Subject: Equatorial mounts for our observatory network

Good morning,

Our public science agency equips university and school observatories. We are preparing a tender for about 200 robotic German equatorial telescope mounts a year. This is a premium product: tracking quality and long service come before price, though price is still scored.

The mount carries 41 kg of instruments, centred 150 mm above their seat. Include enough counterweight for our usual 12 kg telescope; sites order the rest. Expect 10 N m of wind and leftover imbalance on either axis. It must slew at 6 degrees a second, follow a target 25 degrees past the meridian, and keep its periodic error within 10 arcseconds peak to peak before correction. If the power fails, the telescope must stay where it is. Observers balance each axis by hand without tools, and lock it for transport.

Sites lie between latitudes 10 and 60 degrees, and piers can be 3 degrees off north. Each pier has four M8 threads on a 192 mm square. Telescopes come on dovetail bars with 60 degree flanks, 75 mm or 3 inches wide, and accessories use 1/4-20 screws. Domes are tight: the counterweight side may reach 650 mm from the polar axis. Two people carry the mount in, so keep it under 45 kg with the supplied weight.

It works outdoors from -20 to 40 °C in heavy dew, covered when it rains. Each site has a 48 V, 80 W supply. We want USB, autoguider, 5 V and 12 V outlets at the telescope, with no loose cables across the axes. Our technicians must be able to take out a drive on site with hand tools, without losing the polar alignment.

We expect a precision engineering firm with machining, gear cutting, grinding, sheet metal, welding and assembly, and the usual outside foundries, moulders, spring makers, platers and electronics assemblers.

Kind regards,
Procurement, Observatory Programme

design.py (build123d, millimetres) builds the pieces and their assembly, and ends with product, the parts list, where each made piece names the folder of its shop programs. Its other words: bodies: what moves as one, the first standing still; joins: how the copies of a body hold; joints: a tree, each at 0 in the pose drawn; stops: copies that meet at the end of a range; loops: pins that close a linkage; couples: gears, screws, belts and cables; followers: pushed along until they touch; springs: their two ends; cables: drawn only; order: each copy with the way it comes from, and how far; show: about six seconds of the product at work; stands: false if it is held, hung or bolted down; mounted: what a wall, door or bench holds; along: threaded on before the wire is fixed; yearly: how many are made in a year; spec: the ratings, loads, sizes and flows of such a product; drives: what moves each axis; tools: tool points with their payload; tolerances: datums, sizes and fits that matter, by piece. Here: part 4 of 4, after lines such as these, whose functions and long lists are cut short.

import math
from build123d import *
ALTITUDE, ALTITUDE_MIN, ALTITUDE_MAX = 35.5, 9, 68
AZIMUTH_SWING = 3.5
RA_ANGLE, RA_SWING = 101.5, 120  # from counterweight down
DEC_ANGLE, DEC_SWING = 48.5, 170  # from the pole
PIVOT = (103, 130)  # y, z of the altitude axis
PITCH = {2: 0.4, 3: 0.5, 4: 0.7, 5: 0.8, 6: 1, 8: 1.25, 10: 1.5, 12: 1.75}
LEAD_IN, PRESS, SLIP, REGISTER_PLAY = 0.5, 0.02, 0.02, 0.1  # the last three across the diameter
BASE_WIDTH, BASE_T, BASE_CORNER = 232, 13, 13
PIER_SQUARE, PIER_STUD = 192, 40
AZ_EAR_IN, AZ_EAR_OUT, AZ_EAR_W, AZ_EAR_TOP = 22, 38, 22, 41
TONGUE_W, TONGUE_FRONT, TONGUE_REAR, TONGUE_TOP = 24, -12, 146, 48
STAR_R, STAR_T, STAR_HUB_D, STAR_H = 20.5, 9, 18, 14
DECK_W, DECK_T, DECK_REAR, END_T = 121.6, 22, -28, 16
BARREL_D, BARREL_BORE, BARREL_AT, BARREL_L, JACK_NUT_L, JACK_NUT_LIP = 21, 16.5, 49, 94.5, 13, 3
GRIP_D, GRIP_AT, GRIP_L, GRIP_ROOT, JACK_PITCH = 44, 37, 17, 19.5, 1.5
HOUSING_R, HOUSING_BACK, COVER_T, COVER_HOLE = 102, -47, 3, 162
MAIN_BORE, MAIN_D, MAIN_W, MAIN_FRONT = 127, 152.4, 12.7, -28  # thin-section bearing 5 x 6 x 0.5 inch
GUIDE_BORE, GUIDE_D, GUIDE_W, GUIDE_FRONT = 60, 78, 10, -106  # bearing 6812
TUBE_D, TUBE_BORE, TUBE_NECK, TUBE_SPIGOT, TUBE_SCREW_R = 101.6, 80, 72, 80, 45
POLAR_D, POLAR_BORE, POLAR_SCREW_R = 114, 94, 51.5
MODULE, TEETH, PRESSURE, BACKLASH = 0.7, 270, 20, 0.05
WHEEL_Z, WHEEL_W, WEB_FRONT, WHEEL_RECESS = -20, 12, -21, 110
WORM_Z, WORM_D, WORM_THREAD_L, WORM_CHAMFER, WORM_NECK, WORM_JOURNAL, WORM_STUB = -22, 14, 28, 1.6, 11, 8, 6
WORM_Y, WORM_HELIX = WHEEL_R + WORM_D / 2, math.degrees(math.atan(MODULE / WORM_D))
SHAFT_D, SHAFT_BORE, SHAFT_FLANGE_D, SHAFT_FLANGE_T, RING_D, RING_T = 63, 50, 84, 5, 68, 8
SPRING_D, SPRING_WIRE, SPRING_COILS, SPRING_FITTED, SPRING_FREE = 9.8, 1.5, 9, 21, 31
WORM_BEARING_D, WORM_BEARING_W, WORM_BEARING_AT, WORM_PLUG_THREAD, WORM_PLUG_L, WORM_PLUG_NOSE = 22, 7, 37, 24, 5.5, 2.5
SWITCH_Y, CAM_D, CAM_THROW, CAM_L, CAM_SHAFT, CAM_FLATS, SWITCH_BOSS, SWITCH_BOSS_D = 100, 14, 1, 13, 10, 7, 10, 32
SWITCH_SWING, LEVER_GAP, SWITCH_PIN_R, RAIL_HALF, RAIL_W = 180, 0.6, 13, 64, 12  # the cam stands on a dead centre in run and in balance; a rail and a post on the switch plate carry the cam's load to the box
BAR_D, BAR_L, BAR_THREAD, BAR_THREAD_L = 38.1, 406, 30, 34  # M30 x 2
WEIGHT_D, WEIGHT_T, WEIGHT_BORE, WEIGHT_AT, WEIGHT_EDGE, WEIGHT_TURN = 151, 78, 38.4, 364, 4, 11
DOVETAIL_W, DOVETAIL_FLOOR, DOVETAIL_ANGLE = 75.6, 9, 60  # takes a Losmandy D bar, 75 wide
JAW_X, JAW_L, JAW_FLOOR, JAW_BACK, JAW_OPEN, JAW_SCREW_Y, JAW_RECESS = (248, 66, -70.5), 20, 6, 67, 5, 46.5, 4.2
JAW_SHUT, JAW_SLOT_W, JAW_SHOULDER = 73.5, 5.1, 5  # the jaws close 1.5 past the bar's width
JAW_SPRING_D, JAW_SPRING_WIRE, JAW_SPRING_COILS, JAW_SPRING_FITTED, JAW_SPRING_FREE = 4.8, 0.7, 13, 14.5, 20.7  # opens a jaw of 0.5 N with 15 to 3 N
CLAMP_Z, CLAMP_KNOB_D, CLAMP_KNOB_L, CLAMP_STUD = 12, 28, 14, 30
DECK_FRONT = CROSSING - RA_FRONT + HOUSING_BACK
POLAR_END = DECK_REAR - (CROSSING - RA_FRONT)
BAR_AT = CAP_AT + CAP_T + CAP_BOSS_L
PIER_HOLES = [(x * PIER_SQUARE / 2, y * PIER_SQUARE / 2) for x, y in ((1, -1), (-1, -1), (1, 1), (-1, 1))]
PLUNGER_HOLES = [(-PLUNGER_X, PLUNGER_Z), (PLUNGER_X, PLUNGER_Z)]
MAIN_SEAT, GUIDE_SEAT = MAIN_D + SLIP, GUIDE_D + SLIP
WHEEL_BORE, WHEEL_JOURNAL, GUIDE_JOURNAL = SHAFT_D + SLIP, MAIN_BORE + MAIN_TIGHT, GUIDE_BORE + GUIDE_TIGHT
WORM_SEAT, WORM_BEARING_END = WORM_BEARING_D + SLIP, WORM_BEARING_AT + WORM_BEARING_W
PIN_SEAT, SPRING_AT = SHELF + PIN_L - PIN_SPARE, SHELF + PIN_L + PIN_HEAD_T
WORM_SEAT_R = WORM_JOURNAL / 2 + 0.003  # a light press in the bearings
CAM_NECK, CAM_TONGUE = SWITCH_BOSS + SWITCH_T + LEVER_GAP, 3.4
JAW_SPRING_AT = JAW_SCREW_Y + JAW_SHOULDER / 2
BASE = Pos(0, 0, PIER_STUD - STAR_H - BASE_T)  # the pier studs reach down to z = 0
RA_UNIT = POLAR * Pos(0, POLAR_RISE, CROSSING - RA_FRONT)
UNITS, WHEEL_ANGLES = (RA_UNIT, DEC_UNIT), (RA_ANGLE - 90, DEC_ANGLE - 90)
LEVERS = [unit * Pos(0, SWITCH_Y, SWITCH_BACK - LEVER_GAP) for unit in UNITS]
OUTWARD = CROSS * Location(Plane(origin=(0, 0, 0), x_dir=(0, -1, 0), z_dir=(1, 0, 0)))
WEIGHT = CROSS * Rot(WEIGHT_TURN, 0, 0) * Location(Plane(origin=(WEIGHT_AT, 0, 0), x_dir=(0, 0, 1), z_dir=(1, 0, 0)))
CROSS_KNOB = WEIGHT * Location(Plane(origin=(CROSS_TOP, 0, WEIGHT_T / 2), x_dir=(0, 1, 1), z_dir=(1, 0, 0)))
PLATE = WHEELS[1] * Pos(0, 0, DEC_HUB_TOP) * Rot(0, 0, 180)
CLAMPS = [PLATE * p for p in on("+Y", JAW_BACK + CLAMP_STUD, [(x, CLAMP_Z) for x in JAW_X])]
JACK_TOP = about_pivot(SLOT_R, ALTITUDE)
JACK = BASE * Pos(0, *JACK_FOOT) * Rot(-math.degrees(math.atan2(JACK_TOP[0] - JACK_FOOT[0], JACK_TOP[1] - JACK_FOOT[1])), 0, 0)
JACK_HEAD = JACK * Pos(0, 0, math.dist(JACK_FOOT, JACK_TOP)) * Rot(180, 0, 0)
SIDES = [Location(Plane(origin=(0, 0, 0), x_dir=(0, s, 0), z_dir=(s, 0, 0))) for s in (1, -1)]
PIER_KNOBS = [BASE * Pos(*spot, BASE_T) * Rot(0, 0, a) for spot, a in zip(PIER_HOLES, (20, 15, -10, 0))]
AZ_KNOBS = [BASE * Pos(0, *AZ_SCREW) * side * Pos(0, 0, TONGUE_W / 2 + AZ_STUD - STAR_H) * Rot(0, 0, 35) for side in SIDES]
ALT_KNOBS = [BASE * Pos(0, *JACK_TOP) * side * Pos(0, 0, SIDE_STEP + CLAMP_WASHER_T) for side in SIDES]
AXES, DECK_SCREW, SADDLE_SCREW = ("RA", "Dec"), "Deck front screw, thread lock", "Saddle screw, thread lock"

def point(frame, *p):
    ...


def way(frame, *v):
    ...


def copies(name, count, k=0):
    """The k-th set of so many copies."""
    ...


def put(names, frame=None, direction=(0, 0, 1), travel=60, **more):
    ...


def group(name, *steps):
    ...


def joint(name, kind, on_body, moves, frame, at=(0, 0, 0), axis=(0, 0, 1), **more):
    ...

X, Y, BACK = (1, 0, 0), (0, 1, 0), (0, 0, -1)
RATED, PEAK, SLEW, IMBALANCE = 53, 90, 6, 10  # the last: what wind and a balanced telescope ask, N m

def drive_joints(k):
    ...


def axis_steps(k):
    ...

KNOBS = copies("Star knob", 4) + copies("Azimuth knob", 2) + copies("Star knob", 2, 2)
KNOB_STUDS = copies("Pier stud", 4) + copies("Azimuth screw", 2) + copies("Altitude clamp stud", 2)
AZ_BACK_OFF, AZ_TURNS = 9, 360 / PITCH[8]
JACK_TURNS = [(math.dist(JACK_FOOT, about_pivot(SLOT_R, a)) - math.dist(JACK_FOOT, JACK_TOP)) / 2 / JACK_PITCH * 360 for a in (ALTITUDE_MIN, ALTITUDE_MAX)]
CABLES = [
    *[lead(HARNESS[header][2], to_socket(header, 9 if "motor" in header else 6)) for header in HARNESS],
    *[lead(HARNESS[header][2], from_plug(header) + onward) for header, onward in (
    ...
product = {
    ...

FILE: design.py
    "joints": [
        *[joint(f"{side} azimuth screw", "screw", "base", f"{side} azimuth screw", knob, pitch=PITCH[8], range=[0, (AZ_EAR_OUT - TONGUE_W / 2 + 1) * AZ_TURNS], comes_out=True) for side, knob in zip(("right", "left"), AZ_KNOBS)],
        joint("azimuth", "hinge", "base", "wedge", BASE, (0, 0, BASE_T), range=[-AZIMUTH_SWING, AZIMUTH_SWING], holds_by=["Hold down washer-1", "Azimuth disc-1"],  # its two bolts are eased first, and the push screws move it
              after={f"{side} azimuth screw": AZ_BACK_OFF * AZ_TURNS for side in ("right", "left")}),
        joint("altitude", "hinge", "wedge", "polar body", BASE, (0, *PIVOT), (-1, 0, 0), range=[ALTITUDE_MIN - ALTITUDE, ALTITUDE_MAX - ALTITUDE], holds_by=["Altitude clamp washer-1", "Right side plate-1"],  # the self-locking jack carries the load, and the clamps steady it
              after={f"{side} altitude clamp": 90 for side in ("right", "left")}),
        *[joint(f"{side} altitude clamp", "screw", "polar body", f"{side} altitude clamp", knob, pitch=PITCH[8], range=[0, 12 * 360], comes_out=True) for side, knob in zip(("right", "left"), ALT_KNOBS)],
        joint("jack lean", "hinge", "wedge", "jack foot", JACK, axis=X, range=[-12, 12]),
        joint("jack barrel", "screw", "jack foot", "jack barrel", JACK, (0, 0, BARREL_AT), pitch=JACK_PITCH, range=[JACK_TURNS[0] - 30, JACK_TURNS[1] + 30]),
        joint("jack head", "screw", "jack barrel", "jack head", JACK, (0, 0, BARREL_AT + BARREL_L), pitch=-JACK_PITCH, range=[-JACK_TURNS[1] - 30, 30 - JACK_TURNS[0]]),
        *drive_joints(0), *drive_joints(1),
        joint("counterweight", "slide", "Dec body", "counterweight", WEIGHT, range=[BAR_AT - WEIGHT_AT, BAR_AT + BAR_L - WEIGHT_AT - WEIGHT_T], holds_by=["Weight plunger-1", "Counterweight shaft-1"], after={"weight knob": 90}),
        joint("weight knob", "screw", "counterweight", "weight knob", CROSS_KNOB, pitch=PITCH[10], range=[0, 10 * 360], comes_out=True),
        *[joint(f"clamp {n}", "screw", "instrument plate", f"clamp {n}", knob, pitch=PITCH[6], range=[0, 14 * 360], comes_out=True) for n, knob in enumerate(CLAMPS, 1)],
        *[joint(f"jaw {n}", "slide", "instrument plate", f"jaw {n}", PLATE, (x, JAW_SCREW_Y, CLAMP_Z), Y, range=[0, JAW_OPEN], after={f"clamp {n}": 360 * JAW_OPEN / PITCH[6]},
                holds_by=[f"Clamp stud-{n}", f"Dovetail jaw-{n}"]) for n, x in enumerate(JAW_X, 1)],
    ],
    "loops": [{"between": ["jack head", "polar body"], "at": point(BASE, 0, *JACK_TOP), "axis": [1, 0, 0]},
              *[{"between": [f"{a} worm block", f"{a} switch"], "type": "slot", "at": point(lever, 0, CAM_THROW, CAM_NECK + CAM_L / 2), "axis": way(lever, 0, 0, 1), "along": way(lever, *X)}
                for a, lever in zip(AXES, LEVERS)]],  # the eccentric runs between the floor of the block's pocket and the cam stop, with 0.9 of play for the springs and the block's tilt
    "stops": [
        *[{"joint": "azimuth", "at": s * AZIMUTH_SWING, "between": ["Azimuth disc-1", "Hold down bolt-1"]} for s in (-1, 1)],
        *[{"joint": "altitude", "at": a - ALTITUDE, "between": ["Altitude clamp stud-1", "Right side plate-1"]} for a in (ALTITUDE_MIN, ALTITUDE_MAX)],
        {"joint": "counterweight", "at": BAR_AT - WEIGHT_AT, "between": ["Counterweight-1", "End cap-1"]},
        {"joint": "counterweight", "at": BAR_AT + BAR_L - WEIGHT_AT - WEIGHT_T, "between": ["Counterweight-1", "Safety knob-1"]},
        *[{"joint": f"{a} switch", "at": at, "between": [f"Lever pin-{n}", f"{a} switch plate-1"]} for n, a in enumerate(AXES, 1) for at in (0, SWITCH_SWING)],
        *[{"joint": f"jaw {n}", "at": at, "between": [f"Dovetail jaw-{n}", f"Jaw screw-{n}"]} for n in (1, 2, 3) for at in (0, JAW_OPEN)],
    ],
    "couples": [couple for n, a in enumerate(AXES, 1) for couple in (
        {"follows": f"{a} worm", "drive": a, "ratio": TEETH, "between": [f"Worm-{n}", f"Worm wheel-{n}"]},
        {"follows": f"{a} servo", "drive": f"{a} worm", "between": [f"Servo pulley-{n}", f"Worm pulley-{n}"], "belt": f"Belt-{n}"})],
    "followers": [{"joint": f"{a} plunger {i}", "between": [pin, f"{a} drive box-1"], "toward": -1} for k, a in enumerate(AXES) for i, pin in enumerate(copies("Plunger pin", 2, k), 1)],
    "springs": [*[{"copy": f"Plunger spring-{2 * k + i}", "from": [f"{a} plunger {i}", point(UNITS[k], x, SPRING_AT, z)], "to": [f"{a} worm block", point(UNITS[k], x, SPRING_AT + SPRING_FITTED, z)]}
                  for k, a in enumerate(AXES) for i, (x, z) in enumerate(PLUNGER_HOLES, 1)],
                *[{"copy": f"Jaw spring-{n}", "from": ["instrument plate", point(PLATE, x, JAW_SPRING_AT, JAW_FLOOR + JAW_SLOT_W / 2)],
                   "to": [f"jaw {n}", point(PLATE, x, JAW_SPRING_AT + JAW_SPRING_FITTED, JAW_FLOOR + JAW_SLOT_W / 2)]} for n, x in enumerate(JAW_X, 1)]],
    "cables": CABLES,
    "drives": [{"joint": a, "by": [f"Servo motor-{n}", f"Servo rotor-{n}"], "rated": RATED, "peak": PEAK, "speed": SLEW} for n, a in enumerate(AXES, 1)],
    "tools": [{"on": "Instrument plate-1", "at": point(PLATE, 0, 0, DOVETAIL_FLOOR), "payload_kg": 41}],
    # Preload rings, block pivots, plunger screws, cam stops, lever screws, shaft screws and the set screws of pulleys and lock knobs go in with medium thread lock.
    # Worms, wheels, the worms' bearings, pivots, cams, plungers and the jack's threads get a synthetic PTFE grease for -40 to 120 C.
    # The harness is pulled in with its plugs on as the units are joined, small ends first, and the split bushes are then fitted round it
    "order": [
        *[group(f"knob {n}", put(knob), put(stud, frame, travel=65)) for n, (knob, stud, frame) in enumerate(zip(KNOBS, KNOB_STUDS, PIER_KNOBS + AZ_KNOBS + ALT_KNOBS), 1)],
        *[group(f"clamp {n}", put(f"Clamp knob-{n}"), put(f"Clamp stud-{n}", frame, travel=45)) for n, frame in enumerate(CLAMPS, 1)],
        group("base", put("Base plate-1"), put(["Centre pin-1", "Bubble level-1", "Azimuth block-1"], BASE, travel=30), put(copies("Azimuth block screw", 2), BASE, BACK, 30)),
        group("jack foot", put("Jack lower screw-1"), put("Jack sleeve-1", JACK, travel=100)),
        group("jack barrel", put("Jack barrel-1"), put("Jack nut-1", JACK, BACK, 20)),
        group("jack head", put("Jack upper screw-1"), put("Jack sleeve-2", JACK_HEAD, travel=100)),
        group("lid", put("Electronics lid-1"), put("Harness socket-1", BASE, travel=20), put(copies("Harness socket screw", 2), BASE, travel=15)),
        group("electronics", put("Electronics box-1"), put(copies("Deck lamp", 2), BASE), put("Control board-1", path=[[0, -6, 0], [0, 0, 60]]), put(copies("Board screw", 4), BASE),
              put("Power switch-1", path=[[0, -20, 0], [0, 0, 40]]), put("Power switch nut-1", BASE, Y, 20), put("@lid", BASE, travel=25), put(copies("Lid screw", 4), BASE, travel=20)),
        group("wedge", put("Azimuth disc-1"), put(["Jack foot-1", "Azimuth tongue-1", "Right side plate-1", "Left side plate-1"], BASE, travel=20), put(copies("Disc screw", 8), BASE, BACK, 30),
              put(copies("Jack foot screw", 4), BASE, travel=20), put("@electronics", BASE, travel=230), put(copies("Electronics box screw", 2), BASE),
              put("@jack foot", JACK, travel=30), put("Jack foot pin-1", BASE, X, 22), put("@jack barrel", JACK), put("@jack head", JACK, travel=70)),
        *axis_steps(0), *axis_steps(1),
        group("panel", put("Instrument panel-1"), put("Hub board-1", PLATE, travel=30), put(copies("Hub board screw", 2), PLATE, travel=30), put("Panel grommet-1", PLATE, travel=15)),
        *[group(f"jaw {n}", put(f"Dovetail jaw-{n}"), put(f"Jaw spring-{n}", PLATE, BACK, 10)) for n in (1, 2, 3)],
        group("plate", put("Instrument plate-1"), *[put(f"@jaw {n}", PLATE, travel=20) for n in (1, 2, 3)], put(copies("Jaw screw", 3), PLATE, travel=25),
              *[put(f"@clamp {n}", PLATE, Y, 30) for n in (1, 2, 3)], put("@panel", PLATE, BACK, 20), put(copies("Panel screw", 2), PLATE, BACK, 40)),
        group("safety knob", put("Safety knob-1"), put("Safety screw-1", OUTWARD, travel=30)),
        group("weight knob", put("Weight knob-1"), put("Weight stud-1", CROSS_KNOB, travel=40)),
        group("weight", put("Counterweight-1"), put("Weight plunger-1", CROSS_KNOB, travel=65), put("@weight knob", CROSS_KNOB, travel=45)),
        put("@base"), put("@wedge", BASE, travel=40), put(copies("Hold down washer", 2), BASE, travel=10), put(copies("Hold down bolt", 2), BASE, travel=25),
        *[put(f"@knob {n}", path=[[0, 0, PIER_STUD - STAR_H + 0.5], [x / 2, 0, 0]]) for n, (x, _) in enumerate(PIER_HOLES, 1)],
        *[put(f"@knob {n}", frame, travel=45) for n, frame in enumerate(AZ_KNOBS, 5)],
        put("@RA unit", JACK, travel=220), put("Jack head pin-1", BASE, X, 125),
        *[step for n, side in enumerate(SIDES, 1) for step in (put(f"Pivot sleeve-{n}", side, travel=25), put(f"Pivot bolt-{n}", side, travel=45),
                                                               put(f"Altitude clamp washer-{n}", side, travel=12), put(f"@knob {6 + n}", side, travel=40))],
        put("Harness plug-1", path=[[0, 0, 40], [36, 0, 0], [0, -170, 0]]),
        put("@Dec unit", RA_UNIT, travel=120), put(copies("Hub screw", 4), RA_UNIT, travel=130),
        put("Access cover-1", RA_UNIT, travel=15), put(copies("Access cover screw", 2), RA_UNIT, travel=20),
        put("@plate", PLATE, travel=30), put(copies("Plate screw", 4), PLATE, travel=35),
        put("Counterweight shaft-1", OUTWARD, travel=45), put("@weight", OUTWARD, travel=220), put("@safety knob", OUTWARD, travel=30),
    ],
    "show": [{"move": {"RA": -40, "Dec": -45}, "seconds": 2}, {"move": {"RA": -30}, "seconds": 1, "steady": True},
             {"move": {"RA": -12, "Dec": -175}, "seconds": 2}, {"move": {"RA": 0, "Dec": 0}, "seconds": 2}],
    "stands": False,
    "mounted": ["Base plate-1", *copies("Pier stud", 4)],
    "tolerances": {  # at their worst, the seats of housing, tube, wheel and shaft set an axis's two bearings 0.055 apart in 77, or 2.5 arcmin
        "Wheel housing": {"general": "ISO 2768-mK", "datums": [[0, -65, HOUSING_BACK], [TUBE_SPIGOT / 2, 0, HOUSING_BACK + 2]],
                          "features": [{"at": [TUBE_SPIGOT / 2, 0, HOUSING_BACK + 2], "size": "H7"}, {"at": [MAIN_SEAT / 2, 0, MAIN_FRONT - MAIN_W / 2], "size": "H7", "position": 0.03, "ra": 0.8}]},
        "Worm wheel": {"general": "ISO 2768-mK", "datums": [[MAIN_BORE / 2 + 2, 0, MAIN_FRONT], [WHEEL_JOURNAL / 2, 0, MAIN_FRONT - MAIN_W / 2]],
                       "features": [{"at": [WHEEL_JOURNAL / 2, 0, MAIN_FRONT - MAIN_W / 2], "size": "js6", "ra": 0.8}, {"at": [WHEEL_RECESS / 2, 0, WHEEL_Z + 2], "size": "H8"},
                                    {"at": [WHEEL_BORE / 2, 0, MAIN_FRONT + 3], "size": "H7", "position": 0.02}]},
        "Axis shaft": {"general": "ISO 2768-mK", "datums": [[SHAFT_FLANGE_D / 2 - 1, 0, WEB_FRONT], [SHAFT_D / 2, 0, MAIN_FRONT]],
                       "features": [{"at": [SHAFT_D / 2, 0, MAIN_FRONT], "size": "js6"}, {"at": [GUIDE_JOURNAL / 2, 0, GUIDE_FRONT - 4], "size": "js6", "position": 0.03, "ra": 0.8}]},
        **{name: {"general": "ISO 2768-mK", "datums": [[0, TUBE_SCREW_R, HOUSING_BACK], [(TUBE_SPIGOT + PRESS) / 2, 0, HOUSING_BACK + 2]],
                  "features": [{"at": [(TUBE_SPIGOT + PRESS) / 2, 0, HOUSING_BACK + 2], "size": "js6"}, {"at": [GUIDE_SEAT / 2, 0, GUIDE_FRONT - GUIDE_W / 2], "size": "H7", "position": 0.03, "ra": 0.8}, *length]}
           for name, length in (("Polar tube", [{"at": [0, POLAR_SCREW_R, POLAR_END], "place": 0.02}]), ("Dec tube", []))},
        "Polar deck": {"general": "ISO 2768-mK", "datums": [[0, 0, DECK_FRONT]], "features": [{"at": [0, 0, DECK_REAR], "place": 0.02}]},  # tube and deck stand between the same two faces
        "Worm": {"general": "ISO 2768-fH", "datums": [[WORM_NECK / 2 - 1, 0, WORM_BEARING_AT], [WORM_SEAT_R, 0, WORM_BEARING_AT + 3]],
                 "features": [{"at": [WORM_SEAT_R, 0, s * (WORM_BEARING_AT + 3)], "size": "js6", "ra": 0.4, **({"position": 0.008} if s < 0 else {})} for s in (1, -1)]},
        "Worm block": {"general": "ISO 2768-mK", "datums": [[WORM_BEARING_END, WORM_Y + WORM_SEAT / 2 - 1, WORM_Z], [WORM_BEARING_END - 3, WORM_Y + WORM_SEAT / 2, WORM_Z]],
                       "features": [{"at": [s * (WORM_BEARING_END - 3), WORM_Y + WORM_SEAT / 2, WORM_Z], "size": "H6", "ra": 0.8, **({"position": 0.02} if s < 0 else {})} for s in (1, -1)]},
    },
    "spec": {"grams": 35700, "volts": 48, "watts": 80, "use": "outdoor", "celsius": [-20, 40],
             "work": [{"drive": a, "by": "motor", "out": a, "travel": 2 * swing, "newtons": 1000 * IMBALANCE, "rated": 1000 * RATED} for a, swing in zip(AXES, (RA_SWING, DEC_SWING))],
             "mates": [["Base plate-1", f"holes {PIER_SQUARE}"], ["Instrument plate-1", "1/4-20"]]},
}
